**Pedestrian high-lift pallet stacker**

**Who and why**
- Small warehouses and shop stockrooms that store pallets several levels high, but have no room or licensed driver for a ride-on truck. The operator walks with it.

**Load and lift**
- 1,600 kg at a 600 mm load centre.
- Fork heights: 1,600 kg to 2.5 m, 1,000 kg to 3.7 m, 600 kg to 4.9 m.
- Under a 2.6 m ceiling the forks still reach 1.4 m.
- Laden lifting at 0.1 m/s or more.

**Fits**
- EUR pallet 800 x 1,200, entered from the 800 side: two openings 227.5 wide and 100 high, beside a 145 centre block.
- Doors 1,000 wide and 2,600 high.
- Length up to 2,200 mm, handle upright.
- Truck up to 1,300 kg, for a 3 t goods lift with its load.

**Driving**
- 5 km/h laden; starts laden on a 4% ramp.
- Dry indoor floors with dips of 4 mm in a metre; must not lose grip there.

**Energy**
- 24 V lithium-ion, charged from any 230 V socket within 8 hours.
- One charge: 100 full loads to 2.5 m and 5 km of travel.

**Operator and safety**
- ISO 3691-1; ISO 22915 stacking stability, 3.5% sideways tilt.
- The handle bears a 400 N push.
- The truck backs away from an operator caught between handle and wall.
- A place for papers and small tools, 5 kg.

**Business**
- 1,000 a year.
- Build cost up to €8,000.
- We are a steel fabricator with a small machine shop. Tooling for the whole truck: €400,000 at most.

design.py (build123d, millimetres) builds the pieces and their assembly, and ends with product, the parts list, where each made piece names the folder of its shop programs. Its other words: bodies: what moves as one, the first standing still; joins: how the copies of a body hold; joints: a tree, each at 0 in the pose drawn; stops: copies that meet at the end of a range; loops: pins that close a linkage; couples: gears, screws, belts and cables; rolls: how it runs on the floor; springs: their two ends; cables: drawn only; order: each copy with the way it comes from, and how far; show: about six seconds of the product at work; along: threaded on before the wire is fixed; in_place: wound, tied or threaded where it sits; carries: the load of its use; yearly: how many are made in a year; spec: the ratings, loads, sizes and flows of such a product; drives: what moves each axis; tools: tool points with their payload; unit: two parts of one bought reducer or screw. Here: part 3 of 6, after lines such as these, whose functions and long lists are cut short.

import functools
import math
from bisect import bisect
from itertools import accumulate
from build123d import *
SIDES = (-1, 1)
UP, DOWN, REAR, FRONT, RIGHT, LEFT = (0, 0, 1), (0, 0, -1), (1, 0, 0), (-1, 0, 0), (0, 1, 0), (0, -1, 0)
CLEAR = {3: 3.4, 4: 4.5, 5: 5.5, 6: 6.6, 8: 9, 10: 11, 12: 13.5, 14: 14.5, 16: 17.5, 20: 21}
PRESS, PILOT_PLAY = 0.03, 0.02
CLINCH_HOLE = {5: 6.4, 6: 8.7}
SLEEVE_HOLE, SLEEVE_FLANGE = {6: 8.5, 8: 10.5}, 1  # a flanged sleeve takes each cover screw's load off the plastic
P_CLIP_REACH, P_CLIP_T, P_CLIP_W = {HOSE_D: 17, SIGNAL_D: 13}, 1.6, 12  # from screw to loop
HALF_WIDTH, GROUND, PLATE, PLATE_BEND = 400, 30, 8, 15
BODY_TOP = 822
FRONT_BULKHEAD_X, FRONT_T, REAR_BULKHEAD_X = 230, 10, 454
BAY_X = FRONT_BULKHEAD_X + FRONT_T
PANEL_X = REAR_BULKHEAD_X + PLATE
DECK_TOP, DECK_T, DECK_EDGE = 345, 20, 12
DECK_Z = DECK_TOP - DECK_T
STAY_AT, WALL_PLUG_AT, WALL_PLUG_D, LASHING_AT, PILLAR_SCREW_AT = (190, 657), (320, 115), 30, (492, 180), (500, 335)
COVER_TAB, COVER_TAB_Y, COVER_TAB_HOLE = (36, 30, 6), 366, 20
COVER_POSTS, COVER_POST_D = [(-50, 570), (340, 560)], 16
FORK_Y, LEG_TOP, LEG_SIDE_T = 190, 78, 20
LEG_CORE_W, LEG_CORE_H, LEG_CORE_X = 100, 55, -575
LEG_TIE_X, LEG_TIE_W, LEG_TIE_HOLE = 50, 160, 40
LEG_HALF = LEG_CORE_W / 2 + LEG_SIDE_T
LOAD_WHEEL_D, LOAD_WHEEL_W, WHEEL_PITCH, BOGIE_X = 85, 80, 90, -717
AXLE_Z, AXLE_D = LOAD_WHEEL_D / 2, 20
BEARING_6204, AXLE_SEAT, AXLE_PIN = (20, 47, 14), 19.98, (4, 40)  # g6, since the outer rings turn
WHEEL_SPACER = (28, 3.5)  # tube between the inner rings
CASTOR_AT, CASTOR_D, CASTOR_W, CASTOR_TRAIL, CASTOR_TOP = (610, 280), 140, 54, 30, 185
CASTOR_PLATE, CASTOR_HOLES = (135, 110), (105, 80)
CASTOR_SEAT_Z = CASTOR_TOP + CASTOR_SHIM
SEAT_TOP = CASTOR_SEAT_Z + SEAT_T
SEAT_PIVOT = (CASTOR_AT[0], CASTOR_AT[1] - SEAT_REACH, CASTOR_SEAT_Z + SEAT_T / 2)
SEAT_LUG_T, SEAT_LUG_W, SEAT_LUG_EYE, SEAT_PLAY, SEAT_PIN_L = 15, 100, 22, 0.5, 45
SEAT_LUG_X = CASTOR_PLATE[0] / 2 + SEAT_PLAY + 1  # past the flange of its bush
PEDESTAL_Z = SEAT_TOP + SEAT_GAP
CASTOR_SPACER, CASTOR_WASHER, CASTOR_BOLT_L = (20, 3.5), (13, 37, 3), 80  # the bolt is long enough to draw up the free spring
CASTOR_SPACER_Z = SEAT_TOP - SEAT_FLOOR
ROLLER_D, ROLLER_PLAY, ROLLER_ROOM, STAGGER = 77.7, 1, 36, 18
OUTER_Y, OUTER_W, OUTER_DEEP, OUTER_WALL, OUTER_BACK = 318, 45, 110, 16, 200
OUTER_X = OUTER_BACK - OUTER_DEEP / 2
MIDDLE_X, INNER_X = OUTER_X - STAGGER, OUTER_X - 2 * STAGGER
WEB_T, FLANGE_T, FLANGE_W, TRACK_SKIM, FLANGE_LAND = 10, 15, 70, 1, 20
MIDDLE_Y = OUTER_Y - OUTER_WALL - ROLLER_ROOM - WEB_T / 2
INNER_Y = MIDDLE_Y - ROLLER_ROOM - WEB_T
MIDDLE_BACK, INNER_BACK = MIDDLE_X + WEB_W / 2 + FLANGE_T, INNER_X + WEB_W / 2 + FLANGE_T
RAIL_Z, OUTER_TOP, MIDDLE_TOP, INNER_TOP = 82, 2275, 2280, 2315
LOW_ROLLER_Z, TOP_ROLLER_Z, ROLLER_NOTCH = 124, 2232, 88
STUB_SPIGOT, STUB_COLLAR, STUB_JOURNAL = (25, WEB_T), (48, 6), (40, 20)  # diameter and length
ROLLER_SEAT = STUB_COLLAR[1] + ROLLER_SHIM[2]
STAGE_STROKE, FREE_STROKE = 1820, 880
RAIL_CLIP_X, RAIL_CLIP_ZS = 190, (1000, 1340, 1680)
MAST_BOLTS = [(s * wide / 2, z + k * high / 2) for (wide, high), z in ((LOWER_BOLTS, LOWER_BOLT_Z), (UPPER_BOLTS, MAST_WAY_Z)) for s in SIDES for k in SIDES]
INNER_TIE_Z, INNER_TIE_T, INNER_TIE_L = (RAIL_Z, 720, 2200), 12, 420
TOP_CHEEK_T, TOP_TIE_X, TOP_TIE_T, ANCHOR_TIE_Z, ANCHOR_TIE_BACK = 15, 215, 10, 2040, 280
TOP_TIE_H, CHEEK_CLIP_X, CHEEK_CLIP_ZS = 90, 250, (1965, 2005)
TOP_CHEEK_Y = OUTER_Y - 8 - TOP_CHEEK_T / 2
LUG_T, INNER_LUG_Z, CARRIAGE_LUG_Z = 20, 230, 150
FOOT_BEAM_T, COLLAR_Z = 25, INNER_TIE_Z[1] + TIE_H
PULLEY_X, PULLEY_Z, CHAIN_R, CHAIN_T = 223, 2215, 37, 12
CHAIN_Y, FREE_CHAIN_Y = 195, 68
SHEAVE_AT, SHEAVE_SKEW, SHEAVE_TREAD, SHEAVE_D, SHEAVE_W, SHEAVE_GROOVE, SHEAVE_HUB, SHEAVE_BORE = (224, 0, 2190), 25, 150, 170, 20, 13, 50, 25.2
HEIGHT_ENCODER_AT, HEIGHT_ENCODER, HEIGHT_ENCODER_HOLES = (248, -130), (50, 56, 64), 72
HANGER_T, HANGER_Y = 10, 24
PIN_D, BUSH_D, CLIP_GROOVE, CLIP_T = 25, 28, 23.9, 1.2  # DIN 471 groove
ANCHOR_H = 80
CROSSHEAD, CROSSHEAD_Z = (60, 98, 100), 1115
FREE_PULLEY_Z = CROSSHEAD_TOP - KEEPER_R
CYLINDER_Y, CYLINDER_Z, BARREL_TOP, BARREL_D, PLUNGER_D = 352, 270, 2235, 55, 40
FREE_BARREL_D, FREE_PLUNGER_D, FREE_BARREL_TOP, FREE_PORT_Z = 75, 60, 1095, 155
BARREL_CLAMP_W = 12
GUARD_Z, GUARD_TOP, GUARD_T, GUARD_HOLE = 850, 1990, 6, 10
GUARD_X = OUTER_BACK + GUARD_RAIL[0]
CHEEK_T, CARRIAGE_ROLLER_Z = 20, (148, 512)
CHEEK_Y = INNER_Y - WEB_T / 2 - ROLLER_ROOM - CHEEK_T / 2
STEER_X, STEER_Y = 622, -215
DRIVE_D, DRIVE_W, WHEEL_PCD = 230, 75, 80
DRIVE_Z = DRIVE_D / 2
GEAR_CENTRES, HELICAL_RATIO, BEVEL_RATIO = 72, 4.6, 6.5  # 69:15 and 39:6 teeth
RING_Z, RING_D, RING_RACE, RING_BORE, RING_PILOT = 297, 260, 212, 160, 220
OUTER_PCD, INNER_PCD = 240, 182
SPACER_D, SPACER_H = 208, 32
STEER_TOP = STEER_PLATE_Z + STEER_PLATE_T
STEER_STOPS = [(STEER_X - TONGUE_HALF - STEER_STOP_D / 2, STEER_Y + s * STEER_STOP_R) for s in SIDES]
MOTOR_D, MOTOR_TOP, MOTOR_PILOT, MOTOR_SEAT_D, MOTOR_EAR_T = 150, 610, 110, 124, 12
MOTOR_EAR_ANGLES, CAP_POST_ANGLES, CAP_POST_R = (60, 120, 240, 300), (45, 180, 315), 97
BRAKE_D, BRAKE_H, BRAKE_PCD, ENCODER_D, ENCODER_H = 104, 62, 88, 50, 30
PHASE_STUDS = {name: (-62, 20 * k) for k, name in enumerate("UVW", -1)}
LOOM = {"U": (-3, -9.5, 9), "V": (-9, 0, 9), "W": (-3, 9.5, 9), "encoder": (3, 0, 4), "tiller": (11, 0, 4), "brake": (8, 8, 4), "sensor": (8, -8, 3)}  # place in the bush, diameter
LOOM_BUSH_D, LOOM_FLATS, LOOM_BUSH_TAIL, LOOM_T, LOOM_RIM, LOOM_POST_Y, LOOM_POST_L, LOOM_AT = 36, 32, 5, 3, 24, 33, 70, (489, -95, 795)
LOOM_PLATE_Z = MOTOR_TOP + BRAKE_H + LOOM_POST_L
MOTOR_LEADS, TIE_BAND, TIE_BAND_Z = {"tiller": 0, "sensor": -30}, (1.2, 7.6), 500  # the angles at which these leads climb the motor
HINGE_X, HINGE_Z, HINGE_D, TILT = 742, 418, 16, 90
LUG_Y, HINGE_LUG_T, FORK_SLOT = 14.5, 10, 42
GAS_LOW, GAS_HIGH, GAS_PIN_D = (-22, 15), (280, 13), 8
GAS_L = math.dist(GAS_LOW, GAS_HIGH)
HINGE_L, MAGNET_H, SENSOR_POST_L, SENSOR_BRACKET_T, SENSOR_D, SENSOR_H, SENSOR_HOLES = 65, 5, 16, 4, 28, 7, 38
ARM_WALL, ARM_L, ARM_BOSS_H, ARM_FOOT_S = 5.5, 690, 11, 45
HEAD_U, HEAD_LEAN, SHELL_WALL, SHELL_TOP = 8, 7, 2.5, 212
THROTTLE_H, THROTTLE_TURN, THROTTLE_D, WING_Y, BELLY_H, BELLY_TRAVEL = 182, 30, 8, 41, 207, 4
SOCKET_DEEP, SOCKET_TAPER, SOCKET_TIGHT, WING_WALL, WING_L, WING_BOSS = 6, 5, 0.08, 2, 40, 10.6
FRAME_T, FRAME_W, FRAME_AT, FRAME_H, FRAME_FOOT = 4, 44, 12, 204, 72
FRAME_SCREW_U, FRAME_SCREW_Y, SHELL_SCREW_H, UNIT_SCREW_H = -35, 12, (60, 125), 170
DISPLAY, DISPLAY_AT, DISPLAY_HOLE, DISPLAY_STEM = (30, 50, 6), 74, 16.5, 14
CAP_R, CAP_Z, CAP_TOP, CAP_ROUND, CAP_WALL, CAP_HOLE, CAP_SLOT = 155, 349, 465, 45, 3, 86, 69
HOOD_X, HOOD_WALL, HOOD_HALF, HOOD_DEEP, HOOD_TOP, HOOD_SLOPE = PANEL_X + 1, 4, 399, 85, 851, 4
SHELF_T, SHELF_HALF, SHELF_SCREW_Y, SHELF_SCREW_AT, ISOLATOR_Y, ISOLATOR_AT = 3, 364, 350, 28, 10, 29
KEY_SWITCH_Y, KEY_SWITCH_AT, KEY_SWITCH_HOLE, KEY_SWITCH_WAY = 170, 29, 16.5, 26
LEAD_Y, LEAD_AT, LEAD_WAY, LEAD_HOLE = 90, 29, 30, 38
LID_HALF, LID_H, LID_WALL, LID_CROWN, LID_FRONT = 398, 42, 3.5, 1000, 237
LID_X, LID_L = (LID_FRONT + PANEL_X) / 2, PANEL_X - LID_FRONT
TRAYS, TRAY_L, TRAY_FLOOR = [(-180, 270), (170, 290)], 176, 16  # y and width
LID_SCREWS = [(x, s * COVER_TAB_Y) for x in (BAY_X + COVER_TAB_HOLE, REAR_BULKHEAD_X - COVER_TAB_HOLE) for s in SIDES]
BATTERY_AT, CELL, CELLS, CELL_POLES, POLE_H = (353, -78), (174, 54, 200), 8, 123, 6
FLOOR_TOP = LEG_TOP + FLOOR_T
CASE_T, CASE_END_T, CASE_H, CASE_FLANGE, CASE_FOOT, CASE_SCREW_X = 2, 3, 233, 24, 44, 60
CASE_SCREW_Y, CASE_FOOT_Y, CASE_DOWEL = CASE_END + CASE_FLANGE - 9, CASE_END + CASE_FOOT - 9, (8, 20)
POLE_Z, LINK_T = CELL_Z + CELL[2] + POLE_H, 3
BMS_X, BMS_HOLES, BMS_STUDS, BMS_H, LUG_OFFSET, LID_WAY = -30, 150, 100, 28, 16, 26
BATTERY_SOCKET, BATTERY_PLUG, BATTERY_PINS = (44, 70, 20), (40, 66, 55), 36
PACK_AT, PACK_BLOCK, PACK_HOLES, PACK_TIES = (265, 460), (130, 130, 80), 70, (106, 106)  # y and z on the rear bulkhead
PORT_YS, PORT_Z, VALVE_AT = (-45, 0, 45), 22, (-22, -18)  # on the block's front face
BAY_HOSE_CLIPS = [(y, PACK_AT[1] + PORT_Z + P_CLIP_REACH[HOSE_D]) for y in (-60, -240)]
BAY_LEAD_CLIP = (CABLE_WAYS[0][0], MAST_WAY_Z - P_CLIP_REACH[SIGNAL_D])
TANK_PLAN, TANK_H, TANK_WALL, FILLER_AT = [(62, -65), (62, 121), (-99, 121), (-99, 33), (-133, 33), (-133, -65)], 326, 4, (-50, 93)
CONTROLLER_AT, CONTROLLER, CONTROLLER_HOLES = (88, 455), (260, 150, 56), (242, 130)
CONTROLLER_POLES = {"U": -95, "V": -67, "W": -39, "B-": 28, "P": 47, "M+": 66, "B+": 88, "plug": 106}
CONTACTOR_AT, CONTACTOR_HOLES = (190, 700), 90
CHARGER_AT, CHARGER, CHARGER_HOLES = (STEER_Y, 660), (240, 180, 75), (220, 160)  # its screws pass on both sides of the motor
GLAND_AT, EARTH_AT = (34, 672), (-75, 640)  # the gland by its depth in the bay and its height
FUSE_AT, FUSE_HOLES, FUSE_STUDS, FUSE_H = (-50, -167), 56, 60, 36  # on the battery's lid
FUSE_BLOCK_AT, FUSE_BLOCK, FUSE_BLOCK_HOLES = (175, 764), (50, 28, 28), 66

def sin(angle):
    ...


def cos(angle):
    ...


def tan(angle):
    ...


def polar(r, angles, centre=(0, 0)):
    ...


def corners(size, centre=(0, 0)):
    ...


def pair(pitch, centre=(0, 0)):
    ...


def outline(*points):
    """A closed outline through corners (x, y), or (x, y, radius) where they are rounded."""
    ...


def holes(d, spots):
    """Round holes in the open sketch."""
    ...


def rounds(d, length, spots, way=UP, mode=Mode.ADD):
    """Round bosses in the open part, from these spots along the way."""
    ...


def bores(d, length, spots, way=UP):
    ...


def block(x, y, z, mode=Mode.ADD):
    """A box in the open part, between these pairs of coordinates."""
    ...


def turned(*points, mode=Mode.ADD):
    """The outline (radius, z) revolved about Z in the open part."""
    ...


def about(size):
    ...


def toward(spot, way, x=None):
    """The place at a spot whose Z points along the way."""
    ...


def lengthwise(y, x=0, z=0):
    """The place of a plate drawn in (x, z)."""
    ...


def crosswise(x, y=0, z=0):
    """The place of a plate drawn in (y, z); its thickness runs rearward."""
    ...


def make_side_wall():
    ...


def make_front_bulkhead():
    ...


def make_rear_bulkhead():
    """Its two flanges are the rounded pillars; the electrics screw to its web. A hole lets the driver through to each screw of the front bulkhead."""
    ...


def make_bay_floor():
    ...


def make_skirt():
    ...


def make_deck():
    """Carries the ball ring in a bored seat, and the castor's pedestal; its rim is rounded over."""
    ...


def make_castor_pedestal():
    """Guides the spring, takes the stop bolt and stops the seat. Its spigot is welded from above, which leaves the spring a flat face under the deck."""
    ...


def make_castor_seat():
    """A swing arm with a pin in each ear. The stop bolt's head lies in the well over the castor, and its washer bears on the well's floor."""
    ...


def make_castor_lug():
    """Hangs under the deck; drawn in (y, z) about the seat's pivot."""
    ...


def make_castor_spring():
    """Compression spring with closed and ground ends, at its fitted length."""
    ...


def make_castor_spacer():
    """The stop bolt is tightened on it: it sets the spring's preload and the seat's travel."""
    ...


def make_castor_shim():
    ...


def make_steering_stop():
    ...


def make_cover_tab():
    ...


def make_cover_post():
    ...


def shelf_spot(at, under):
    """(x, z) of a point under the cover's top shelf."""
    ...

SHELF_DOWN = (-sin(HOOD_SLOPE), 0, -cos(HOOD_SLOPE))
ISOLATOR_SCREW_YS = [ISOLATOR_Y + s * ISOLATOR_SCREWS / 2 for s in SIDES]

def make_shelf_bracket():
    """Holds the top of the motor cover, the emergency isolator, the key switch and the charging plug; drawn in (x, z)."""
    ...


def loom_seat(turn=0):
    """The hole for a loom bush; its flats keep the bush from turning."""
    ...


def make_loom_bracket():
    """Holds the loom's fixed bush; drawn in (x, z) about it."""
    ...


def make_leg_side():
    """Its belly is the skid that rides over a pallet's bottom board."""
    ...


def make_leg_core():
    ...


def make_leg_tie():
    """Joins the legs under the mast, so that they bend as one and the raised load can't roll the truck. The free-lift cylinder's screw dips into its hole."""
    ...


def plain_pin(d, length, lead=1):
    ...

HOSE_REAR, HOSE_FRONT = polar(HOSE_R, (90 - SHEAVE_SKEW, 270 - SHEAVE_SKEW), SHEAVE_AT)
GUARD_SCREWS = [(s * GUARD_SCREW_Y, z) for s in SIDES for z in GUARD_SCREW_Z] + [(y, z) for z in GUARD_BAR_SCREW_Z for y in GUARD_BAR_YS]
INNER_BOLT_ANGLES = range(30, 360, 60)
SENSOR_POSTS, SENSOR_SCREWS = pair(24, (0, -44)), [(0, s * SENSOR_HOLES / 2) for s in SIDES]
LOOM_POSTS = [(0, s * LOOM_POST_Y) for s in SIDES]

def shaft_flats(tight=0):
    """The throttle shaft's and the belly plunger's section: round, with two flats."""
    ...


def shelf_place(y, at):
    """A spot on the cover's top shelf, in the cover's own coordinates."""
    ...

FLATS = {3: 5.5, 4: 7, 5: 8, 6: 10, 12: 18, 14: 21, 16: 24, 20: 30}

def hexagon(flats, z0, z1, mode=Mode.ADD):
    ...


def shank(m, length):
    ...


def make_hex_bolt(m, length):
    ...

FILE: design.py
def make_set_screw(m, length):
    with BuildPart() as screw:
        turned(*shank(m, length), (0, 0))
        hexagon(m / 2, -0.39 * length, 0, Mode.SUBTRACT)
    return screw.part


def make_clinch_nut(m):
    d, high = {5: (8.7, 2), 6: (11, 4)}[m]
    with BuildPart() as nut:
        turned((m / 2, -0.9), (CLINCH_HOLE[m] / 2, -0.9), (CLINCH_HOLE[m] / 2, 0), (d / 2, 0), (d / 2, high), (m / 2, high))
    return nut.part


def make_nylon_insert_nut():
    with BuildPart() as nut:
        add(make_nut(5, 4.7))
        turned((2.5, 4.7), (3.75, 4.7), (3.2, 6.2), (2.5, 6.2))
    return nut.part


def make_nut(m, high):
    with BuildPart() as nut:
        hexagon(FLATS[m], 0, high)
        bores(m, high, [(0, 0)])
    return nut.part


def ring(bore, d, high, z=0):
    with BuildPart() as washer:
        rounds(d, high, [(0, 0, z)])
        bores(bore, high, [(0, 0, z)])
    return washer.part


def make_dowel(d, length):
    return plain_pin(d, length, d / 10)


SPACER_STUD = {3: 4, 4: 6, 6: 9}


@functools.cache
def make_hex_spacer(m, length):
    with BuildPart() as spacer:
        hexagon(FLATS[m], 0, length)
        rounds(m, SPACER_STUD[m], [(0, 0)], DOWN)
        bores(m, 2.5 * m, [(0, 0, length)], DOWN)
    return spacer.part


def make_circlip():
    with BuildPart() as clip:
        with BuildSketch():
            with Locations((-0.7, 0)):
                Circle(14.4)
            with Locations((14, 4), (14, -4)):
                Circle(2.8)
            holes(CLIP_GROOVE, [(0, 0)])
            with Locations((14, 0)):
                Rectangle(10, 2, mode=Mode.SUBTRACT)
        extrude(amount=CLIP_T)
    return clip.part


def make_hinge_bush():
    with BuildPart() as bush:
        turned((HINGE_D / 2 + 0.03, -11), (HINGE_D / 2 + 1, -11), (HINGE_D / 2 + 1, 0), (12, 0), (12, 1), (HINGE_D / 2 + 0.03, 1))
    return bush.part


@functools.cache
def make_grommet(d, t, lip=2, tail=2, bore=None):
    r = (bore or d - 6) / 2
    with BuildPart() as grommet:
        turned((r, -tail), (d / 2 + lip, -tail), (d / 2 + lip, 0), (d / 2, 0), (d / 2, t), (d / 2 + 2, t), (d / 2 + 2, t + 2), (r, t + 2))
    return grommet.part


def make_loom_bush():
    """Split grommet with a hole for each lead, which it grips."""
    r, top = LOOM_BUSH_D / 2 + 2, LOOM_T + LOOM_BUSH_TAIL
    with BuildPart() as bush:
        rounds(2 * r, 2, [(0, 0)], DOWN)
        extrude(loom_seat(), amount=LOOM_T)
        turned((0, LOOM_T), (r, LOOM_T), (r - 1, top), (0, top))
        for x, y, d in LOOM.values():
            bores(d, top + 2, [(x, y, -2)])
    return bush.part


def make_p_clip(d):
    """Its screw is on Z, and its loop lies along X."""
    reach, r = P_CLIP_REACH[d], d / 2 + P_CLIP_T
    with BuildPart() as clip:
        block((-6, reach), about(P_CLIP_W), (0, P_CLIP_T))
        rounds(2 * r, P_CLIP_W, [(reach, -P_CLIP_W / 2, r + 0.2)], RIGHT)
        bores(d, P_CLIP_W, [(reach, -P_CLIP_W / 2, r + 0.2)], RIGHT)
        bores(CLEAR[5], P_CLIP_T, [(0, 0)])
    return clip.part


def motor_lead(name):
    """Where a lead lies on the motor's side."""
    return polar((MOTOR_D + LOOM[name][2]) / 2, [MOTOR_LEADS[name]])[0]


def make_cable_tie():
    t, wide = TIE_BAND
    with BuildPart() as tie:
        with BuildSketch():
            Circle(MOTOR_D / 2 + t)
            with Locations((0, MOTOR_D / 2 + 3)):
                Rectangle(10, 7)
            for name in MOTOR_LEADS:
                with Locations(motor_lead(name)):
                    Circle(LOOM[name][2] / 2 + 0.2 + t)
                    Circle(LOOM[name][2] / 2 + 0.2, mode=Mode.SUBTRACT)
            holes(MOTOR_D, [(0, 0)])
        extrude(amount=wide)
    return tie.part


def make_barrel_clamp():
    with BuildPart() as clamp:
        add(ring(BARREL_D, BARREL_D + 2, BARREL_CLAMP_W))
        block((BARREL_D / 2 + 0.2, BARREL_D / 2 + 10), about(22), (0, BARREL_CLAMP_W))
    return clamp.part


EYE_H = 36


def make_eye_bolt():
    with BuildPart() as eye:
        turned(*shank(6, 13), (10, 0), (10, 2), (6, 6), (0, 6))
        with Locations(toward((0, 0, EYE_H / 2 + 0.5), RIGHT)):
            Torus(13.5, 4)
    return eye.part


def make_spring_pin():
    d, length = AXLE_PIN
    return ring(d - 1.6, d + PRESS, length, -length / 2)


def make_hinge_pin(length=HINGE_L):
    with BuildPart() as pin:
        add(make_dowel(HINGE_D, length))
        bores(8, 12, [(0, 0)])
    return pin.part


def make_wall_plug():
    r = WALL_PLUG_D / 2
    with BuildPart() as plug:
        turned((r - 3, -PLATE - 2), (r, -PLATE - 2), (r + 1.5, -PLATE), (r, -PLATE), (r, 0), (r + 3, 0), (r + 2, 1.5), (0, 2), (0, 0), (r - 3, -0.5))
    return plug.part


def make_sleeve(m, t):
    """Flanged spacer sleeve for a screw through a cover t thick, from the cover's face."""
    with BuildPart() as sleeve:
        turned((m / 2 + 0.2, -t), (m / 2 + 1, -t), (m / 2 + 1, 0), (m + 1, 0), (m + 1, SLEEVE_FLANGE), (m / 2 + 0.2, SLEEVE_FLANGE))
    return sleeve.part


def make_gland():
    with BuildPart() as gland:
        turned((0, -8), (6, -8), (6, 5.5), (8.4, 5.5), (8.4, 16), (6, 22), (0, 22))
        hexagon(15, 0, 3.5)
        bores(5, 30, [(0, 0, -8)])
    return gland.part


def make_chain_anchor():
    """Stud and stepped block, from the lug's underside."""
    with BuildPart() as anchor:
        rounds(14, 66, [(0, 0, -20)])
        block((-9, 9), (-10, 10), (46, ANCHOR_H - 22))
        block((-7, 7), (-10, 10), (ANCHOR_H - 22, ANCHOR_H))
        rounds(5, 28, [(0, -14, ANCHOR_H - 7)], RIGHT)
    return anchor.part


# ---------------------------------------------------------------- wheels and rollers


def make_load_wheel():
    r, w, seat, deep, bore = LOAD_WHEEL_D / 2, LOAD_WHEEL_W / 2, BEARING_6204[1] - 0.012, BEARING_6204[2], WHEEL_SPACER[0] / 2 + 0.5
    with BuildPart() as wheel:
        turned((seat / 2, -w), (r, -w, 3), (r, w, 3), (seat / 2, w), (seat / 2, w - deep), (20, w - deep), (bore, w - deep - 6), (bore, deep + 6 - w), (20, deep - w), (seat / 2, deep - w))
    return wheel.part


def make_roller_hub():
    """Inner ring and side thrust roller of a combined bearing, from the face that its stub stands on."""
    low, top = ROLLER_SEAT, ROLLER_SEAT + STUB_JOURNAL[1]
    with BuildPart() as hub:
        turned((STUB_JOURNAL[0] / 2, low), (25, low), (25, low + 5), (28, low + 5), (28, top - 3), (25, top - 3), (25, top + 3), (12, top + 4), (12, ROLLER_ROOM - 0.15), (0, ROLLER_ROOM - 0.15), (0, top + 0.5), (STUB_JOURNAL[0] / 2, top + 0.5))
    return hub.part

def make_roller_ring():
    low, top, r = ROLLER_SEAT, ROLLER_SEAT + STUB_JOURNAL[1], ROLLER_D / 2
    with BuildPart() as rim:
        turned((25.05, low), (r, low, 1), (r, top + 3, 1), (25.05, top + 3), (25.05, top - 2.95), (28.05, top - 2.95), (28.05, low + 4.95), (25.05, low + 4.95))
    return rim.part


def make_castor_plate():
    with BuildPart() as plate:
        with BuildSketch():
            RectangleRounded(*CASTOR_PLATE, 12)
            holes(CLEAR[10], corners(CASTOR_HOLES))
        extrude(amount=-8)
        turned((0, -8), (45, -8), (45, -18), (12, -18), (12, -26.1), (20, -26.1), (20, -32), (0, -32))
    return plate.part


def make_castor_fork():
    axle = CASTOR_D / 2 - CASTOR_TOP
    with BuildPart() as fork:
        turned((12.05, -18.05), (45, -18.05), (45, -26.05), (12.05, -26.05))
        for s in SIDES:
            extrude(Plane.XZ.offset(s * (CASTOR_W / 2 + 0.3)) * outline((-30, -26), (CASTOR_TRAIL - 16, axle - 18, 14), (CASTOR_TRAIL + 20, axle - 18, 14), (30, -26)), amount=5 * s)
        rounds(20, CASTOR_W + 16, [(CASTOR_TRAIL, -CASTOR_W / 2 - 8, axle)], RIGHT)
    return fork.part


def make_castor_wheel():
    r, w = CASTOR_D / 2, CASTOR_W / 2
    with BuildPart() as wheel:
        turned((10.03, -w), (28, -w), (32, 14 - w), (48, 14 - w), (52, -w), (r, -w, 5), (r, w, 5), (52, w), (48, w - 14), (32, w - 14), (28, w), (10.03, w))
    return wheel.part


WHEEL_WEB, WHEEL_PILOT = (8, 20), 44
WHEEL_SCREWS = polar(WHEEL_PCD / 2, range(90, 450, 72))


def make_drive_wheel():
    r, w = DRIVE_D / 2, DRIVE_W / 2
    with BuildPart() as wheel:
        turned((WHEEL_PILOT / 2, WHEEL_WEB[0]), (84, WHEEL_WEB[0], 8), (88, -w), (r, -w, 6), (r, w, 6), (88, w), (86, WHEEL_WEB[1], 5), (WHEEL_PILOT / 2, WHEEL_WEB[1]))
        bores(CLEAR[10], w, WHEEL_SCREWS)
    return wheel.part


# ---------------------------------------------------------------- drive unit

HELICAL_Z, PINION_R, MOTOR_H = (250, 272), GEAR_CENTRES / (1 + HELICAL_RATIO), MOTOR_TOP - STEER_TOP
TAPER_YS, LAY_BEARING_ZS, SHAFT_D = (44, 100), (190, 228), 14
BEARING_6205, PINION_BEARING_ZS, PINION_SEAL_Z, PINION_TOP, COUPLING_L, NECK_OUTSIDE = (25, 52, 15), (278, 318), 338, 348, 26, 70


def make_gearbox_housing():
    """Its neck rises through the ball ring; it carries the pinion's bearings and seal, and ends in the H7 seat for the motor's pilot."""
    seat = (MOTOR_PILOT + PILOT_PLAY) / 2
    with BuildPart() as case:
        for d, y0, y1 in ((156, 44, 110), (80, 37, 44), (84, 110, 124)):
            rounds(d, y1 - y0, [(0, y0, DRIVE_Z)], RIGHT)
        block((-45, 45), (44, 108), (DRIVE_Z, 240))
        rounds(SPACER_D, RING_Z - 236, [(0, 0, 236)])
        rounds(136, 50, [(0, GEAR_CENTRES, 236)])
        rounds(RING_BORE - PILOT_PLAY, 4, [(0, 0, RING_Z)])
        turned((0, RING_Z), (NECK_OUTSIDE / 2, RING_Z), (NECK_OUTSIDE / 2, PINION_SEAL_Z), (MOTOR_SEAT_D / 2, STEER_TOP - 14), (MOTOR_SEAT_D / 2, STEER_TOP - 1), (seat + 0.5, STEER_TOP - 1), (seat, STEER_TOP - 1.5),
               (seat, STEER_TOP - 7), (0, STEER_TOP - 7))
        for d, y0, y1 in ((52, 37, 44), (62, 44, 117), (136, 61, 100)):
            bores(d, y1 - y0, [(0, y0, DRIVE_Z)], RIGHT)
        bores(BEARING_6204[1], 90, [(0, GEAR_CENTRES, 160)])
        bores(120, 30, [(0, GEAR_CENTRES, 246)])
        bores(44, 60, [(0, 0, 246)])
        bores(BEARING_6205[1], 100, [(0, 0, PINION_BEARING_ZS[0])])
        bores(8, 18, [(*p, RING_Z) for p in polar(INNER_PCD / 2, INNER_BOLT_ANGLES)], DOWN)
    return case.part


def make_gearbox_output():
    """Wheel shaft, hub and crown wheel on its pitch cone; Z is the wheel's axis."""
    pilot = WHEEL_PILOT / 2 - 0.05
    with BuildPart() as shaft:
        turned((0, WHEEL_WEB[0]), (pilot, WHEEL_WEB[0]), (pilot, WHEEL_WEB[1]), (52, WHEEL_WEB[1]), (52, 35), (15, 35), (15, 61.05), (19, 61.05), (19, 88), (44, 88), (48, GEAR_CENTRES + 48 / BEVEL_RATIO + 0.2),
               (66, GEAR_CENTRES + 66 / BEVEL_RATIO + 0.2), (66, 96), (19, 98), (19, 99.95), (15, 99.95), (15, 116), (0, 116))
        bores(10, 15, [(*p, WHEEL_WEB[1]) for p in WHEEL_SCREWS])
    return shaft.part


def make_gearbox_layshaft():
    """Bevel pinion below, helical wheel above, both on their pitch surfaces."""
    wheel, low, high = GEAR_CENTRES - PINION_R - 0.2, *LAY_BEARING_ZS
    with BuildPart() as shaft:
        turned((0, DRIVE_Z + 48), (48 / BEVEL_RATIO, DRIVE_Z + 48), (66 / BEVEL_RATIO, DRIVE_Z + 66), (10, DRIVE_Z + 68), (10, low + 14.05), (13, low + 14.05), (13, high - 0.05), (10, high - 0.05), (10, HELICAL_Z[0]), (wheel, HELICAL_Z[0]), (wheel, HELICAL_Z[1]), (0, HELICAL_Z[1]))
    return shaft.part


def drive_flats(z, length, mode=Mode.ADD, play=0):
    """The motor shaft's ends, and the seats on them: round, with two flats."""
    with BuildSketch(Plane.XY.offset(z), mode=Mode.PRIVATE) as flats:
        Circle((SHAFT_D + play) / 2)
        Rectangle(SHAFT_D + 1, 11 + max(play, 0), mode=Mode.INTERSECT)
    extrude(flats.sketch, amount=length, mode=mode)


def make_gearbox_pinion():
    """Runs in two bearings of its own; the motor shaft's flats slide into its socket, and bring only torque."""
    (low, high), r = PINION_BEARING_ZS, BEARING_6205[0] / 2
    with BuildPart() as pinion:
        turned((0, HELICAL_Z[0] - 1), (PINION_R, HELICAL_Z[0] - 1), (PINION_R, low - 0.05), (r, low - 0.05), (r, low + BEARING_6205[2] + 0.05), (r + 3, low + BEARING_6205[2] + 0.05), (r + 3, high - 0.05), (r, high - 0.05),
               (r, PINION_TOP), (0, PINION_TOP))
        drive_flats(PINION_TOP - COUPLING_L - 2, COUPLING_L + 2, Mode.SUBTRACT, 0.04)
        chamfer(pinion.faces().sort_by(Axis.Z)[-1].inner_wires()[0].edges(), 1)
    return pinion.part


def ring_race(gap):
    r, z = RING_RACE / 2 + gap, (DECK_Z - RING_Z) / 2
    return [(r, z - 5 - gap), (r + 4, z), (r, z + 5 + gap)]


def make_ring_inner():
    high, r = DECK_Z - RING_Z, RING_RACE / 2
    with BuildPart() as inner:
        turned((RING_BORE / 2, 0), (r, 0), *ring_race(0), (r, high), (RING_BORE / 2, high))
        bores(CLEAR[8], high, polar(INNER_PCD / 2, INNER_BOLT_ANGLES))
    return inner.part


def make_ring_outer():
    high, r, pilot = DECK_Z - RING_Z, RING_RACE / 2 + 0.05, (RING_PILOT - PILOT_PLAY) / 2
    with BuildPart() as outer:
        turned((RING_D / 2, 1), (r, 1), *ring_race(0.05), (r, high + 4), (pilot, high + 4), (pilot, high), (RING_D / 2, high))
        bores(8, high, polar(OUTER_PCD / 2, range(0, 360, 45)))
    return outer.part


def make_motor_housing():
    r = MOTOR_D / 2
    with BuildPart() as case:
        turned((12, -6), (MOTOR_PILOT / 2 - 0.5, -6), (MOTOR_PILOT / 2, -5.5), (MOTOR_PILOT / 2, 0), (r, 0), (r, MOTOR_H, 4), (12, MOTOR_H), (12, MOTOR_H - 6), (23.5, MOTOR_H - 6), (23.5, MOTOR_H - 20), (66, MOTOR_H - 20), (66, 20), (23.5, 20), (23.5, 6), (12, 6))
        with BuildSketch():
            for a in MOTOR_EAR_ANGLES:
                with Locations(Rot(0, 0, a) * Pos(INNER_PCD / 2 - 6, 0)):
                    SlotCenterToCenter(12, 21)
            holes(2 * r - 10, [(0, 0)])
            holes(CLEAR[8], polar(INNER_PCD / 2, MOTOR_EAR_ANGLES))
        extrude(amount=MOTOR_EAR_T)
        rounds(12, 16, [(*p, MOTOR_H) for p in PHASE_STUDS.values()])
        bores(5, 12, [(*p, MOTOR_H) for p in polar(BRAKE_PCD / 2, (0, 120, 240))], DOWN)
    return case.part


def make_motor_stator():
    """Laminations and end windings."""
    with BuildPart() as stator:
        turned((38.4, 60), (42, 60), (42, 32, 8), (62, 32, 8), (62, 60), (66, 60), (66, 185), (62, 185), (62, 213, 8), (42, 213, 8), (42, 185), (38.4, 185))
    return stator.part


def make_motor_rotor():
    low = PINION_TOP + 2 - STEER_TOP
    with BuildPart() as rotor:
        turned((0, low), (10, low), (10, 20.05), (13, 20.05), (13, 50), (34, 50), (38, 60), (38, 185), (34, 195), (13, 195), (13, MOTOR_H - 20.05), (10, MOTOR_H - 20.05), (10, MOTOR_H + 4), (0, MOTOR_H + 4))
        drive_flats(low - COUPLING_L - 2, COUPLING_L + 2)
        chamfer(rotor.edges().group_by(Axis.Z)[0], 1)
        drive_flats(MOTOR_H + 4, BRAKE_H + 14)
    return rotor.part


def make_brake_body():
    """Magnet, armature and flange of the spring-applied brake."""
    with BuildPart() as brake:
        turned((14, 0), (BRAKE_D / 2, 0), (BRAKE_D / 2, BRAKE_H, 2), (10, BRAKE_H), (10, 28), (14, 28), (14, 18.2), (37, 18.2), (37, 9.8), (14, 9.8))
        bores(CLEAR[5], BRAKE_H, polar(BRAKE_PCD / 2, (0, 120, 240)))
        bores(4, 10, [(*p, BRAKE_H) for p in polar(32, (60, 240))], DOWN)
        bores(6, 12, [(*p, BRAKE_H) for p in LOOM_POSTS], DOWN)
    return brake.part


def make_brake_disc():
    with BuildPart() as disc:
        rounds(72, 8, [(0, 0, 10)])
        rounds(26, 22, [(0, 0, 4)])
        drive_flats(0, 30, Mode.SUBTRACT, -PRESS)
    return disc.part


def make_encoder_case():
    with BuildPart() as case:
        with BuildSketch():
            SlotCenterToCenter(64, 12, rotation=60)
            holes(CLEAR[4], polar(32, (60, 240)))
        extrude(amount=4)
        rounds(ENCODER_D, ENCODER_H, [(0, 0)])
        bores(36, ENCODER_H - 8, [(0, 0)])
    return case.part


def make_encoder_wheel():
    with BuildPart() as wheel:
        rounds(35, 12, [(0, 0, 5)])
        drive_flats(0, 30, Mode.SUBTRACT, 0.04)
    return wheel.part


# ---------------------------------------------------------------- tiller units

GAS_MOUTH, GAS_EYE_W = 194, 40  # the wide eye keeps the tube in the middle of the arm
GAS_STROKE = round(GAS_L - math.dist(GAS_LOW, (GAS_HIGH[0] * cos(TILT) - GAS_HIGH[1] * sin(TILT), GAS_HIGH[0] * sin(TILT) + GAS_HIGH[1] * cos(TILT))), 2)


def make_gas_rod():
    with BuildPart() as rod:
        rounds(16, 17.6, [(0, -8.8, 0)], RIGHT)
        turned((0, 5), (5, 5), (5, GAS_MOUTH + 14), (9, GAS_MOUTH + 14), (9, GAS_MOUTH + 30), (0, GAS_MOUTH + 30))
        bores(GAS_PIN_D + 0.06, 20, [(0, -10, 0)], RIGHT)
    return rod.part


def make_gas_tube():
    with BuildPart() as tube:
        rounds(16, GAS_EYE_W, [(0, -GAS_EYE_W / 2, GAS_L)], RIGHT)
        end = GAS_MOUTH + 30 + GAS_STROKE
        turned((5.03, GAS_MOUTH), (11, GAS_MOUTH, 2), (11, GAS_L - 18, 4), (5, GAS_L - 18), (5, GAS_L - 5), (0, GAS_L - 5), (0, end), (9.03, end), (9.03, GAS_MOUTH + 14), (5.03, GAS_MOUTH + 14))
        bores(GAS_PIN_D + 0.06, GAS_EYE_W, [(0, -GAS_EYE_W / 2, GAS_L)], RIGHT)
    return tube.part


def make_angle_sensor():
    """Reads the angle of the magnet in the hinge pin across a gap of 2, evenly over the tiller's range and in two channels; drawn in (u, s)."""
    with BuildPart() as sensor:
        with BuildSketch():
            SlotCenterToCenter(SENSOR_HOLES, 10, rotation=90)
            holes(CLEAR[4], SENSOR_SCREWS)
        extrude(amount=4)
        rounds(SENSOR_D, SENSOR_H, [(0, 0)])
    return sensor.part


def make_sensor_magnet():
    with BuildPart() as magnet:
        turned(*shank(8, 10), (0, 0))
        hexagon(13, 0, MAGNET_H)
    return magnet.part


def vane(half_angle, r, wide, mode=Mode.ADD):
    extrude(Plane.XZ * outline((0, 0), (-r, r * tan(half_angle)), (-r, -r * tan(half_angle))), amount=wide / 2, both=True, mode=mode)


def make_control_case():
    """Spring-centred Hall throttle and belly switch, about the throttle's axis."""
    with BuildPart() as case:
        block((-22, 22), (-19, 19), (-20, FRAME_AT))
        bores(THROTTLE_D + 0.06, 40, [(0, -20, 0)], RIGHT)
        vane(15 + THROTTLE_TURN, 11, 8.2, Mode.SUBTRACT)
        block((14 - BELLY_TRAVEL, 16), about(12.1), about(12.1), Mode.SUBTRACT)
        bores(THROTTLE_D + 0.06, 10, [(14, 0, 0)], REAR)
        bores(4, 10, [(UNIT_SCREW_H - THROTTLE_H, s * FRAME_SCREW_Y, FRAME_AT) for s in SIDES], DOWN)
    return case.part


def shaft_end(plane):
    """The slow taper that ends a shaft's knurled flats, in the open part."""
    loft([plane.offset(SOCKET_DEEP + z) * shaft_flats(0.02 + 2 * z * tan(0.7)) for z in (0, SOCKET_TAPER)])


def make_throttle_shaft():
    with BuildPart() as shaft:
        rounds(THROTTLE_D, 2 * WING_Y, [(0, -WING_Y, 0)], RIGHT)
        extrude(Plane.XZ * Rot(0, 0, 90) * shaft_flats(), amount=WING_Y + SOCKET_DEEP, both=True)
        for s in SIDES:
            shaft_end(Plane(toward((0, s * WING_Y, 0), (0, s, 0), DOWN)))
        vane(15, 10, 8)
    return shaft.part


def make_belly_plunger():
    with BuildPart() as plunger:
        block(about(12), about(12), (14, 16))
        rounds(THROTTLE_D, BELLY_H + 12 - THROTTLE_H - 16, [(0, 0, 16)])
        extrude(Pos(0, 0, BELLY_H + 12 - THROTTLE_H) * shaft_flats(), amount=SOCKET_DEEP)
        shaft_end(Plane.XY.offset(BELLY_H + 12 - THROTTLE_H))
    return plunger.part


def make_display():
    with BuildPart() as display:
        with BuildSketch():
            RectangleRounded(*DISPLAY[:2], 8)
        extrude(amount=DISPLAY[2])
        chamfer(display.edges().group_by(Axis.Z)[-1], 1.5)
        block((-9, 9), (-18, 18), (DISPLAY[2] - 0.6, DISPLAY[2]), Mode.SUBTRACT)
        rounds(16, DISPLAY_STEM, [(0, 0)], DOWN)
    return display.part


# ---------------------------------------------------------------- hydraulics

PISTON_H, FREE_BASE_Z = 40, RAIL_Z + FOOT_BEAM_T


def barrel(d, plunger, base, length, stroke):
    """Tube, base and gland of a plunger cylinder, in the open part."""
    bore, gland = plunger / 2 + 3.05, base + PISTON_H + stroke
    turned((0, 0), (d / 2, 0), (d / 2, length - 45), (d / 2 + 2.5, length - 45), (d / 2 + 2.5, length - 3), (d / 2, length), (plunger / 2 + 0.05, length), (plunger / 2 + 0.05, gland), (bore, gland), (bore, base), (0, base))


def plunger(d, base, top):
    """A hollow plunger with its stop collar, in the open part."""
    turned((d / 2 - 6, base), (d / 2 + 3, base), (d / 2 + 3, base + PISTON_H), (d / 2, base + PISTON_H), (d / 2, top), (0, top), (0, top - 45), (d / 2 - 6, top - 45))


def make_main_barrel():
    with BuildPart() as tube:
        barrel(BARREL_D, PLUNGER_D, 25, BARREL_TOP - CYLINDER_Z, STAGE_STROKE)
        rounds(20, 34, [(0, 0)], DOWN)
        rounds(16, 8, [(0, 0, -34)], DOWN)
        bores(8, 70, [(0, 0, -42)])
    return tube.part


def make_main_plunger():
    with BuildPart() as rod:
        plunger(PLUNGER_D, 25, MIDDLE_TOP - CYLINDER_Z)
        bores(12, 28, [(0, 0, MIDDLE_TOP - CYLINDER_Z)], DOWN)
    return rod.part


def make_free_barrel():
    with BuildPart() as tube:
        barrel(FREE_BARREL_D, FREE_PLUNGER_D, 30, FREE_BARREL_TOP - FREE_BASE_Z, FREE_STROKE)
        bores(16, 24, [(0, 0)])
        bores(8, FREE_BARREL_D / 2, [(0, 0, FREE_PORT_Z - FREE_BASE_Z)], LEFT)
    return tube.part


def make_free_plunger():
    with BuildPart() as rod:
        plunger(FREE_PLUNGER_D, 30, CROSSHEAD_Z - FREE_BASE_Z)
        rounds(20, 21, [(0, 0, CROSSHEAD_Z - FREE_BASE_Z)])
    return rod.part


UNION_ENDS, ELBOW_L, ELBOW_REACH = (-25, 45), 30, HOSE_FRONT[0] - INNER_BACK - INNER_TIE_T


def make_hose_union():
    """From the anchor tie's underside; its two nuts set the tension of the hose over the sheave."""
    return ring(6, 14, UNION_ENDS[1] - UNION_ENDS[0], UNION_ENDS[0])


def make_hose_elbow():
    """Its shank goes along Z through the foot tie; the hose screws on its leg, along X."""
    with BuildPart() as elbow:
        rounds(14, ELBOW_L, [(0, 0)])
        hexagon(19, -5, 0)
        block(about(15), about(15), (-ELBOW_REACH - 7.2, -5))
        rounds(14, ELBOW_L, [(0, 0, -ELBOW_REACH)], REAR)
        bores(6, ELBOW_L + ELBOW_REACH + 4, [(0, 0, -ELBOW_REACH - 4)])
        bores(5, ELBOW_L, [(0, 0, -ELBOW_REACH)], REAR)
    return elbow.part


PACK_DEEP = PACK_BLOCK[0] / 2
PACK_SCREWS, PUMP_SCREWS, PUMP_H = corners(PACK_TIES), pair(52), 85


def make_valve_block():
    """Of the power pack, upright about the pump's axis; its hose ports and its valve face forward."""
    w, _, h = PACK_BLOCK
    with BuildPart() as body:
        block(about(w), about(w), about(h))
        rounds(19, 6, [(-w / 2, y, PORT_Z) for y in PORT_YS], FRONT)
        bores(10, 20, [(w / 2, s * PACK_HOLES / 2, 0) for s in SIDES], FRONT)
        bores(CLEAR[6], h, [(*p, -h / 2) for p in PACK_SCREWS])
        bores(6, 18, [(*p, -h / 2) for p in PUMP_SCREWS])
        bores(20, 30, [(-w / 2, *VALVE_AT)], REAR)
        bores(12, 14, [(0, w / 2, 0)], LEFT)
    return body.part


def make_pump_motor():
    with BuildPart() as motor:
        turned((0, 0), (60, 0), (60, 215, 10), (0, 215))
        block(about(PACK_BLOCK[0]), about(PACK_BLOCK[1]), (0, 10))
        block((-24, 36), (-68, -40), (80, 120))
        bores(CLEAR[6], 10, PACK_SCREWS)
    return motor.part


def make_oil_tank():
    """Hangs under the valve block, on four inserts in its top."""
    with BuildPart() as tank:
        plan = outline(*[(*corner, 12) for corner in TANK_PLAN])
        extrude(plan, amount=TANK_H, dir=DOWN)
        extrude(Pos(0, 0, -14) * offset(plan, -TANK_WALL, mode=Mode.PRIVATE), amount=TANK_H - 14 - TANK_WALL, dir=DOWN, mode=Mode.SUBTRACT)
        rounds(36, 15, [FILLER_AT])
        bores(84, 14, [(0, 0)], DOWN)
        bores(6, 12, PACK_SCREWS, DOWN)
    return tank.part


def make_gear_pump():
    """With its suction pipe and strainer."""
    with BuildPart() as pump:
        turned((0, 0), (40, 0), (40, -PUMP_H, 3), (8, -PUMP_H), (8, 30 - TANK_H), (25, 30 - TANK_H), (25, 10 - TANK_H), (0, 10 - TANK_H))
        bores(CLEAR[6], PUMP_H, PUMP_SCREWS, DOWN)
    return pump.part


def make_lowering_valve():
    with BuildPart() as valve:
        hexagon(24, 0, 12)
        rounds(38, 45, [(0, 0, 12)])
        rounds(20, 26, [(0, 0)], DOWN)
    return valve.part


def make_pressure_sensor():
    with BuildPart() as sensor:
        hexagon(19, 0, 10)
        rounds(20, 35, [(0, 0, 10)])
        rounds(12, 12, [(0, 0)], DOWN)
    return sensor.part


# ---------------------------------------------------------------- electrics


def make_cell():
    with BuildPart() as cell:
        block(about(CELL[0]), about(CELL[1]), (0, CELL[2]))
        chamfer(cell.edges().filter_by(Axis.Y), 3)
        rounds(18, POLE_H, [(*p, CELL[2]) for p in pair(CELL_POLES)])
        bores(6, 9, [(*p, CELL[2] + POLE_H) for p in pair(CELL_POLES)], DOWN)
    return cell.part


def make_cable_lug():
    with BuildPart() as lug:
        with BuildSketch(), Locations((-LUG_OFFSET / 2, 0)):
            SlotCenterToCenter(LUG_OFFSET, 16)
        extrude(amount=LINK_T)
        rounds(14, 18, [(-LUG_OFFSET, 0)])
        bores(CLEAR[6], LINK_T, [(0, 0)])
    return lug.part


def cased(plate, thick, case, d, spots):
    """Base plate with its screw holes of diameter d, and the case on it, in the open part."""
    block(about(plate[0]), about(plate[1]), (0, thick))
    with BuildSketch(mode=Mode.PRIVATE) as plan:
        RectangleRounded(case[0], case[1], 5)
    extrude(plan.sketch, amount=case[2])
    bores(d, thick, spots)


BATTERY_CONTACTS = [(0, s * BATTERY_PINS / 2) for s in SIDES]


def make_battery_manager():
    with BuildPart() as unit:
        cased((BMS_HOLES + 16, 90), 3, (BMS_HOLES - 20, 86, BMS_H), CLEAR[5], pair(BMS_HOLES))
        rounds(14, 8, [(*p, BMS_H) for p in pair(BMS_STUDS)])
        block(about(BATTERY_SOCKET[0]), about(BATTERY_SOCKET[1]), (BMS_H, BMS_H + BATTERY_SOCKET[2]))
        bores(10, BATTERY_SOCKET[2], [(*p, BMS_H) for p in BATTERY_CONTACTS])
    return unit.part


def make_battery_plug():
    """Two power contacts, which the socket's grip; its pilot contacts carry the CAN bus."""
    with BuildPart() as plug:
        with BuildSketch():
            RectangleRounded(*BATTERY_PLUG[:2], 6)
        extrude(amount=BATTERY_PLUG[2])
        rounds(10.02, BATTERY_SOCKET[2] - 2, BATTERY_CONTACTS, DOWN)
    return plug.part


def make_controller():
    w, h, deep = CONTROLLER
    with BuildPart() as unit:
        cased((w, h), 8, (w - 30, h - 40, deep), CLEAR[6], corners(CONTROLLER_HOLES))
        rounds(14, 30, [(y, h / 2 - 20, 38) for y in CONTROLLER_POLES.values()], RIGHT)
    return unit.part


def make_contactor():
    with BuildPart() as unit:
        cased((CONTACTOR_HOLES + 14, 30), 2, (60, 76, 45), CLEAR[5], pair(CONTACTOR_HOLES))
        rounds(14, 8, [(-30, 20, 30)], FRONT)
        rounds(14, 8, [(-10, -38, 30)], LEFT)
    return unit.part


CHARGER_INLET = (20 - CHARGER[0] / 2, GLAND_AT[1] - CHARGER_AT[1], GLAND_AT[0])


def make_charger():
    w, h, deep = CHARGER
    with BuildPart() as unit:
        cased((w, h), 8, (w - 40, h, deep - 15), 6, corners(CHARGER_HOLES))
        for x in range(-80, 81, 20):
            block((x - 1.5, x + 1.5), about(h - 20), (deep - 15, deep))
        bores(12, 10, [CHARGER_INLET], REAR)
    return unit.part


def make_earth_lug():
    """Crimped ring terminal; its barrel points along Y."""
    with BuildPart() as lug:
        rounds(10, 1, [(0, 0)])
        block(about(4), (0, 9), (0, 1))
        rounds(4.5, 9, [(0, 8, 2.5)], RIGHT)
        bores(5.3, 1, [(0, 0)])
    return lug.part


def make_fuse_holder():
    with BuildPart() as unit:
        cased((FUSE_HOLES + 14, 24), 4, (36, 90, FUSE_H), CLEAR[5], pair(FUSE_HOLES))
        rounds(14, 8, [(0, s * FUSE_STUDS / 2, FUSE_H) for s in SIDES])
    return unit.part


def make_fuse_block():
    with BuildPart() as unit:
        cased((FUSE_BLOCK_HOLES + 14, 24), 4, FUSE_BLOCK, CLEAR[5], pair(FUSE_BLOCK_HOLES))
    return unit.part


def make_horn():
    with BuildPart() as horn:
        block((-42, 8), (-9, 9), (0, 2))
        rounds(52, 24, [(-34, 0, 2)])
        bores(CLEAR[6], 2, [(0, 0)])
    return horn.part


ISOLATOR_INSERTS = [(0, y - ISOLATOR_Y, 0) for y in ISOLATOR_SCREW_YS]


def make_isolator():
    """Hangs under the shelf bracket; its stem stands up through the cover."""
    with BuildPart() as unit:
        block((-15, 15), (-38, 38), (-62, 0))
        rounds(14, 8, [(0, y, -62) for y in (-18, 18)], DOWN)
        rounds(12, 18, [(0, 0)])
        rounds(8, 10, [(0, 0, 18)])
        bores(4, 11, ISOLATOR_INSERTS, DOWN)
    return unit.part


def make_stop_knob():
    with BuildPart() as knob:
        turned((4, 0), (10, 0), (12, 10), (21, 12, 2), (21, 24, 6), (0, 26), (0, 13), (4, 13))
    return knob.part


KEY_SWITCH_L = 36


def make_key_switch():
    """From the shelf bracket's top, without its key."""
    with BuildPart() as switch:
        turned((0, -KEY_SWITCH_L), (7, -KEY_SWITCH_L), (7, -14), (8, -14), (8, 0), (11, 0), (11, 6), (9, 8), (0, 8))
        block(about(2), about(9), (-10, 8), Mode.SUBTRACT)
    return switch.part


def make_height_encoder():
    """Its wire leaves through the nozzle on top and hooks into an eye under the head plate."""
    with BuildPart() as unit:
        cased((HEIGHT_ENCODER[0], HEIGHT_ENCODER_HOLES + 12), 3, HEIGHT_ENCODER, CLEAR[4], [(0, s * HEIGHT_ENCODER_HOLES / 2) for s in SIDES])
        rounds(10, 8, [(0, 0, HEIGHT_ENCODER[2])])
    return unit.part


def make_mains_plug():
    """CEE 7/7; it is parked pins up, with its cone in the lead's grommet."""
    with BuildPart() as plug:
        turned((0, 0), (18, 0), (18, 22, 4), (8, 42), (5, 60), (0, 60))
        rounds(4.8, 19, pair(19), DOWN)
    return plug.part


# ---------------------------------------------------------------- places

AXIS = Pos(STEER_X, STEER_Y)
ARM = toward((HINGE_X, STEER_Y, HINGE_Z), REAR, UP)
HEAD = ARM * Pos(ARM_L, 0, HEAD_U) * Rot(0, HEAD_LEAN, 0)
FACE = HEAD * Rot(180, 0, 0)
CONTROL = HEAD * Pos(THROTTLE_H, 0)
HOOD = toward((HOOD_X, 0, 0), REAR, UP)
WHEEL = toward((STEER_X, STEER_Y, DRIVE_Z), RIGHT)
GAS_WAY = Vector(GAS_HIGH[1] - GAS_LOW[1], 0, GAS_HIGH[0] - GAS_LOW[0]).normalized()
GAS = toward((HINGE_X + GAS_LOW[1], STEER_Y, HINGE_Z + GAS_LOW[0]), GAS_WAY, (GAS_WAY.Z, 0, -GAS_WAY.X))
ISOLATOR = toward((shelf_spot(ISOLATOR_AT, HOOD_WALL + SHELF_T)[0], ISOLATOR_Y, shelf_spot(ISOLATOR_AT, HOOD_WALL + SHELF_T)[1]), -Vector(SHELF_DOWN), (cos(HOOD_SLOPE), 0, -sin(HOOD_SLOPE)))
CASTOR = Pos(*CASTOR_AT, CASTOR_TOP)
CASTOR_AXLE = (CASTOR_AT[0] + CASTOR_TRAIL, CASTOR_AT[1], CASTOR_D / 2)
LOAD_WHEELS = [(BOGIE_X + k * WHEEL_PITCH / 2, s * FORK_Y, AXLE_Z) for s in SIDES for k in SIDES]
BEARINGS = [toward((x, y + k * (LOAD_WHEEL_W / 2 - BEARING_6204[2]), z), (0, k, 0)) for x, y, z in LOAD_WHEELS for k in SIDES]
# the body that carries each mast roller, the spot on its face, and the way that it points
ROLLERS = [(body, (x, s * y, z), (0, s * out, 0)) for body, x, y, z, out in (
    ("frame", MIDDLE_X, OUTER_Y - OUTER_WALL, TOP_ROLLER_Z, -1), ("middle stage", OUTER_X, MIDDLE_Y + WEB_T / 2, LOW_ROLLER_Z, 1), ("middle stage", INNER_X, MIDDLE_Y - WEB_T / 2, TOP_ROLLER_Z, -1),
    ("inner stage", MIDDLE_X, INNER_Y + WEB_T / 2, LOW_ROLLER_Z, 1), *[("carriage", INNER_X, CHEEK_Y + CHEEK_T / 2, z, 1) for z in CARRIAGE_ROLLER_Z]) for s in SIDES]
PULLEYS = [(body, (x, s * y, z)) for body, x, y, z in (("middle stage", PULLEY_X, CHAIN_Y, PULLEY_Z), ("crosshead", INNER_X, FREE_CHAIN_Y, FREE_PULLEY_Z)) for s in SIDES]
SHEAVE = toward(SHEAVE_AT, (cos(SHEAVE_SKEW), -sin(SHEAVE_SKEW), 0), (sin(SHEAVE_SKEW), cos(SHEAVE_SKEW), 0))
PIN_SEATS = [place * Pos(0, 0, -HANGER_Y - HANGER_T / 2) for place in (*(toward((PULLEY_X, s * CHAIN_Y, PULLEY_Z), (0, -s, 0), DOWN) for s in SIDES), SHEAVE * Rot(0, 0, -90))]
ELBOW = toward((INNER_BACK + INNER_TIE_T, HOSE_FRONT[1], FREE_PORT_Z), FRONT, UP)
SENSOR = toward((HINGE_X, STEER_Y - LUG_Y - HINGE_LUG_T / 2, HINGE_Z), LEFT)
SENSOR_SEAT = SENSOR * Pos(0, 0, SENSOR_POST_L + SENSOR_BRACKET_T)
LOOM_BUSHES = [AXIS * Pos(0, 0, LOOM_PLATE_Z), toward(LOOM_AT, RIGHT, UP)]
HOSE_CLIPS = [toward((RAIL_CLIP_X, OUTER_Y, z), RIGHT) for z in RAIL_CLIP_ZS] + [toward((BAY_X, *spot), REAR, DOWN) for spot in BAY_HOSE_CLIPS]
LEAD_CLIPS = [*(toward((RAIL_CLIP_X, -OUTER_Y, z), LEFT) for z in RAIL_CLIP_ZS), *(toward((CHEEK_CLIP_X, -TOP_CHEEK_Y - TOP_CHEEK_T / 2, z), LEFT, FRONT) for z in CHEEK_CLIP_ZS), toward((BAY_X, *BAY_LEAD_CLIP), REAR, UP)]
ANCHORS = [(x, s * y, z) for x, y, z in ((PULLEY_X + CHAIN_R, CHAIN_Y, ANCHOR_TIE_Z), (PULLEY_X - CHAIN_R, CHAIN_Y, INNER_LUG_Z), (INNER_X + CHAIN_R, FREE_CHAIN_Y, COLLAR_Z), (INNER_X - CHAIN_R, FREE_CHAIN_Y, CARRIAGE_LUG_Z)) for s in SIDES]
NUT_14, THIN_NUT_14 = 12.8, 7
BATTERY_LID_Z = FLOOR_TOP + CASE_H
BATTERY_TOP = Pos(*BATTERY_AT, BATTERY_LID_Z + CASE_END_T)
BMS, FUSE = BATTERY_TOP * Pos(BMS_X, 0) * Rot(0, 0, 90), BATTERY_TOP * Pos(*FUSE_AT)
BMS_SOCKET = BMS * Pos(0, 0, BMS_H + BATTERY_SOCKET[2])
EYE_SEATS = [BATTERY_TOP * Pos(0, s * CASE_SCREW_Y) for s in SIDES]
PACK = Pos(REAR_BULKHEAD_X - PACK_DEEP, *PACK_AT)
TRAY_Z = BODY_TOP + TRAY_FLOOR
LEAD = HOOD * shelf_place(LEAD_Y, LEAD_AT)
PLUG = LEAD * toward((0, 0, 32), DOWN)
KEY_SEAT = HOOD * shelf_place(KEY_SWITCH_Y, KEY_SWITCH_AT) * Pos(0, 0, -HOOD_WALL)
CAP_SEATS = [AXIS * Pos(*spot, CAP_TOP) for spot in polar(CAP_POST_R, CAP_POST_ANGLES)]

SHELF_SEATS = [HOOD * shelf_place(s * SHELF_SCREW_Y, SHELF_SCREW_AT) for s in SIDES]
COVER_SEATS = [crosswise(HOOD_X + HOOD_DEEP, *spot) for spot in COVER_POSTS]
LID_SEATS = [Pos(*spot, BODY_TOP + LID_WALL) for spot in LID_SCREWS]
GUARD_SEATS = [crosswise(GUARD_X + GUARD_T, *spot) for spot in GUARD_SCREWS]


def on_sleeves(seats):
    return [seat * Pos(0, 0, SLEEVE_FLANGE) for seat in seats]


def on_panel(y, z, out=0):
    return crosswise(PANEL_X + out, y, z)


def in_bay(y, z, out=0):
    return toward((REAR_BULKHEAD_X - out, y, z), FRONT, LEFT)


def outward(s, x, y, z):
    """The place of a piece whose X points out of the truck's side s, and whose Y points up."""
    return toward((x, s * y, z), (s, 0, 0), (0, s, 0))


def on_rail(s, z):
    return Pos(OUTER_X, s * OUTER_Y, z) * Rot(0, 0, 90 - 90 * s)


def across(x, z, length):
    """The place of a sawn bar that lies across the truck."""
    return toward((x, -length / 2, z), RIGHT)


def placed(piece, places):
    return [place * piece for place in places]


if __name__ == "__main__":
    assembly = Compound(children=[
        *placed(make_leg_core(), [toward((LEG_CORE_X, s * FORK_Y, LEG_TOP - LEG_CORE_H / 2), REAR) for s in SIDES]),  # Leg core
        *placed(make_leg_side(), [lengthwise(s * FORK_Y + k * (LEG_HALF - LEG_SIDE_T / 2)) for s in SIDES for k in SIDES]),  # Leg side
        Pos(LEG_TIE_X, 0, LEG_TOP) * make_leg_tie(),  # Leg tie-1
        Pos() * make_rear_bulkhead(),  # Rear bulkhead-1
        crosswise(FRONT_BULKHEAD_X) * make_front_bulkhead(),  # Front bulkhead-1
        Pos(0, 0, LEG_TOP) * make_bay_floor(),  # Bay floor-1
        *placed(make_side_wall(), [lengthwise(s * (HALF_WIDTH - PLATE / 2)) for s in SIDES]),  # Side wall
        Pos(0, 0, GROUND) * make_skirt(),  # Skirt-1
        Pos(0, 0, DECK_Z) * make_deck(),  # Deck-1
        Pos(*CASTOR_AT, PEDESTAL_Z) * make_castor_pedestal(),  # Castor pedestal-1
        *placed(make_castor_lug(), [Pos(SEAT_PIVOT) * crosswise(s * (SEAT_LUG_X + SEAT_LUG_T / 2)) for s in SIDES]),  # Castor lug
        *placed(make_hinge_bush(), [Pos(SEAT_PIVOT) * toward((s * SEAT_LUG_X, 0, 0), (-s, 0, 0)) for s in SIDES]),  # Castor bush
        *placed(make_hinge_pin(SEAT_PIN_L), [Pos(SEAT_PIVOT) * toward((s * (SEAT_LUG_X + SEAT_LUG_T), 0, 0), (-s, 0, 0)) for s in SIDES]),  # Castor pin
        Pos(*CASTOR_AT, SEAT_TOP) * make_castor_spring(),  # Castor spring-1
        Pos(*CASTOR_AT, CASTOR_SEAT_Z) * make_castor_seat(),  # Castor seat-1
        Pos(*CASTOR_AT, CASTOR_SPACER_Z) * make_castor_spacer(),  # Castor spacer-1
        toward((*CASTOR_AT, CASTOR_SPACER_Z), DOWN) * ring(*CASTOR_WASHER),  # Castor washer-1
        toward((*CASTOR_AT, CASTOR_SPACER_Z - CASTOR_WASHER[2]), DOWN) * make_hex_bolt(12, CASTOR_BOLT_L),  # Castor bolt-1
        CASTOR * make_castor_shim(),  # Castor shim-1
        *placed(make_steering_stop(), [Pos(*spot, DECK_TOP) for spot in STEER_STOPS]),  # Steering stop
        *placed(make_cover_tab(), [Pos(x, y, BODY_TOP - COVER_TAB[2]) * Rot(0, 0, 180 * (x > LID_X)) * Pos(-COVER_TAB_HOLE, 0) for x, y in LID_SCREWS]),  # Cover tab
        *placed(make_cover_post(), [on_panel(*spot) for spot in COVER_POSTS]),  # Cover post
        lengthwise(0) * make_shelf_bracket(),  # Shelf bracket-1
        toward(LOOM_AT, RIGHT) * make_loom_bracket(),  # Loom bracket-1
        *placed(make_clinch_nut(6), [seat * toward((0, 0, -HOOD_WALL - SHELF_T), DOWN) for seat in SHELF_SEATS]),  # Shelf nut
        LEAD * Pos(0, 0, -HOOD_WALL - SHELF_T) * make_grommet(LEAD_WAY, SHELF_T, 1),  # Lead grommet-1
        *placed(make_wall_plug(), [toward((WALL_PLUG_AT[0], s * HALF_WIDTH, WALL_PLUG_AT[1]), (0, s, 0)) for s in SIDES] + [on_panel(*spot) for spot in MAST_BOLTS[:4]]),  # Wall plug
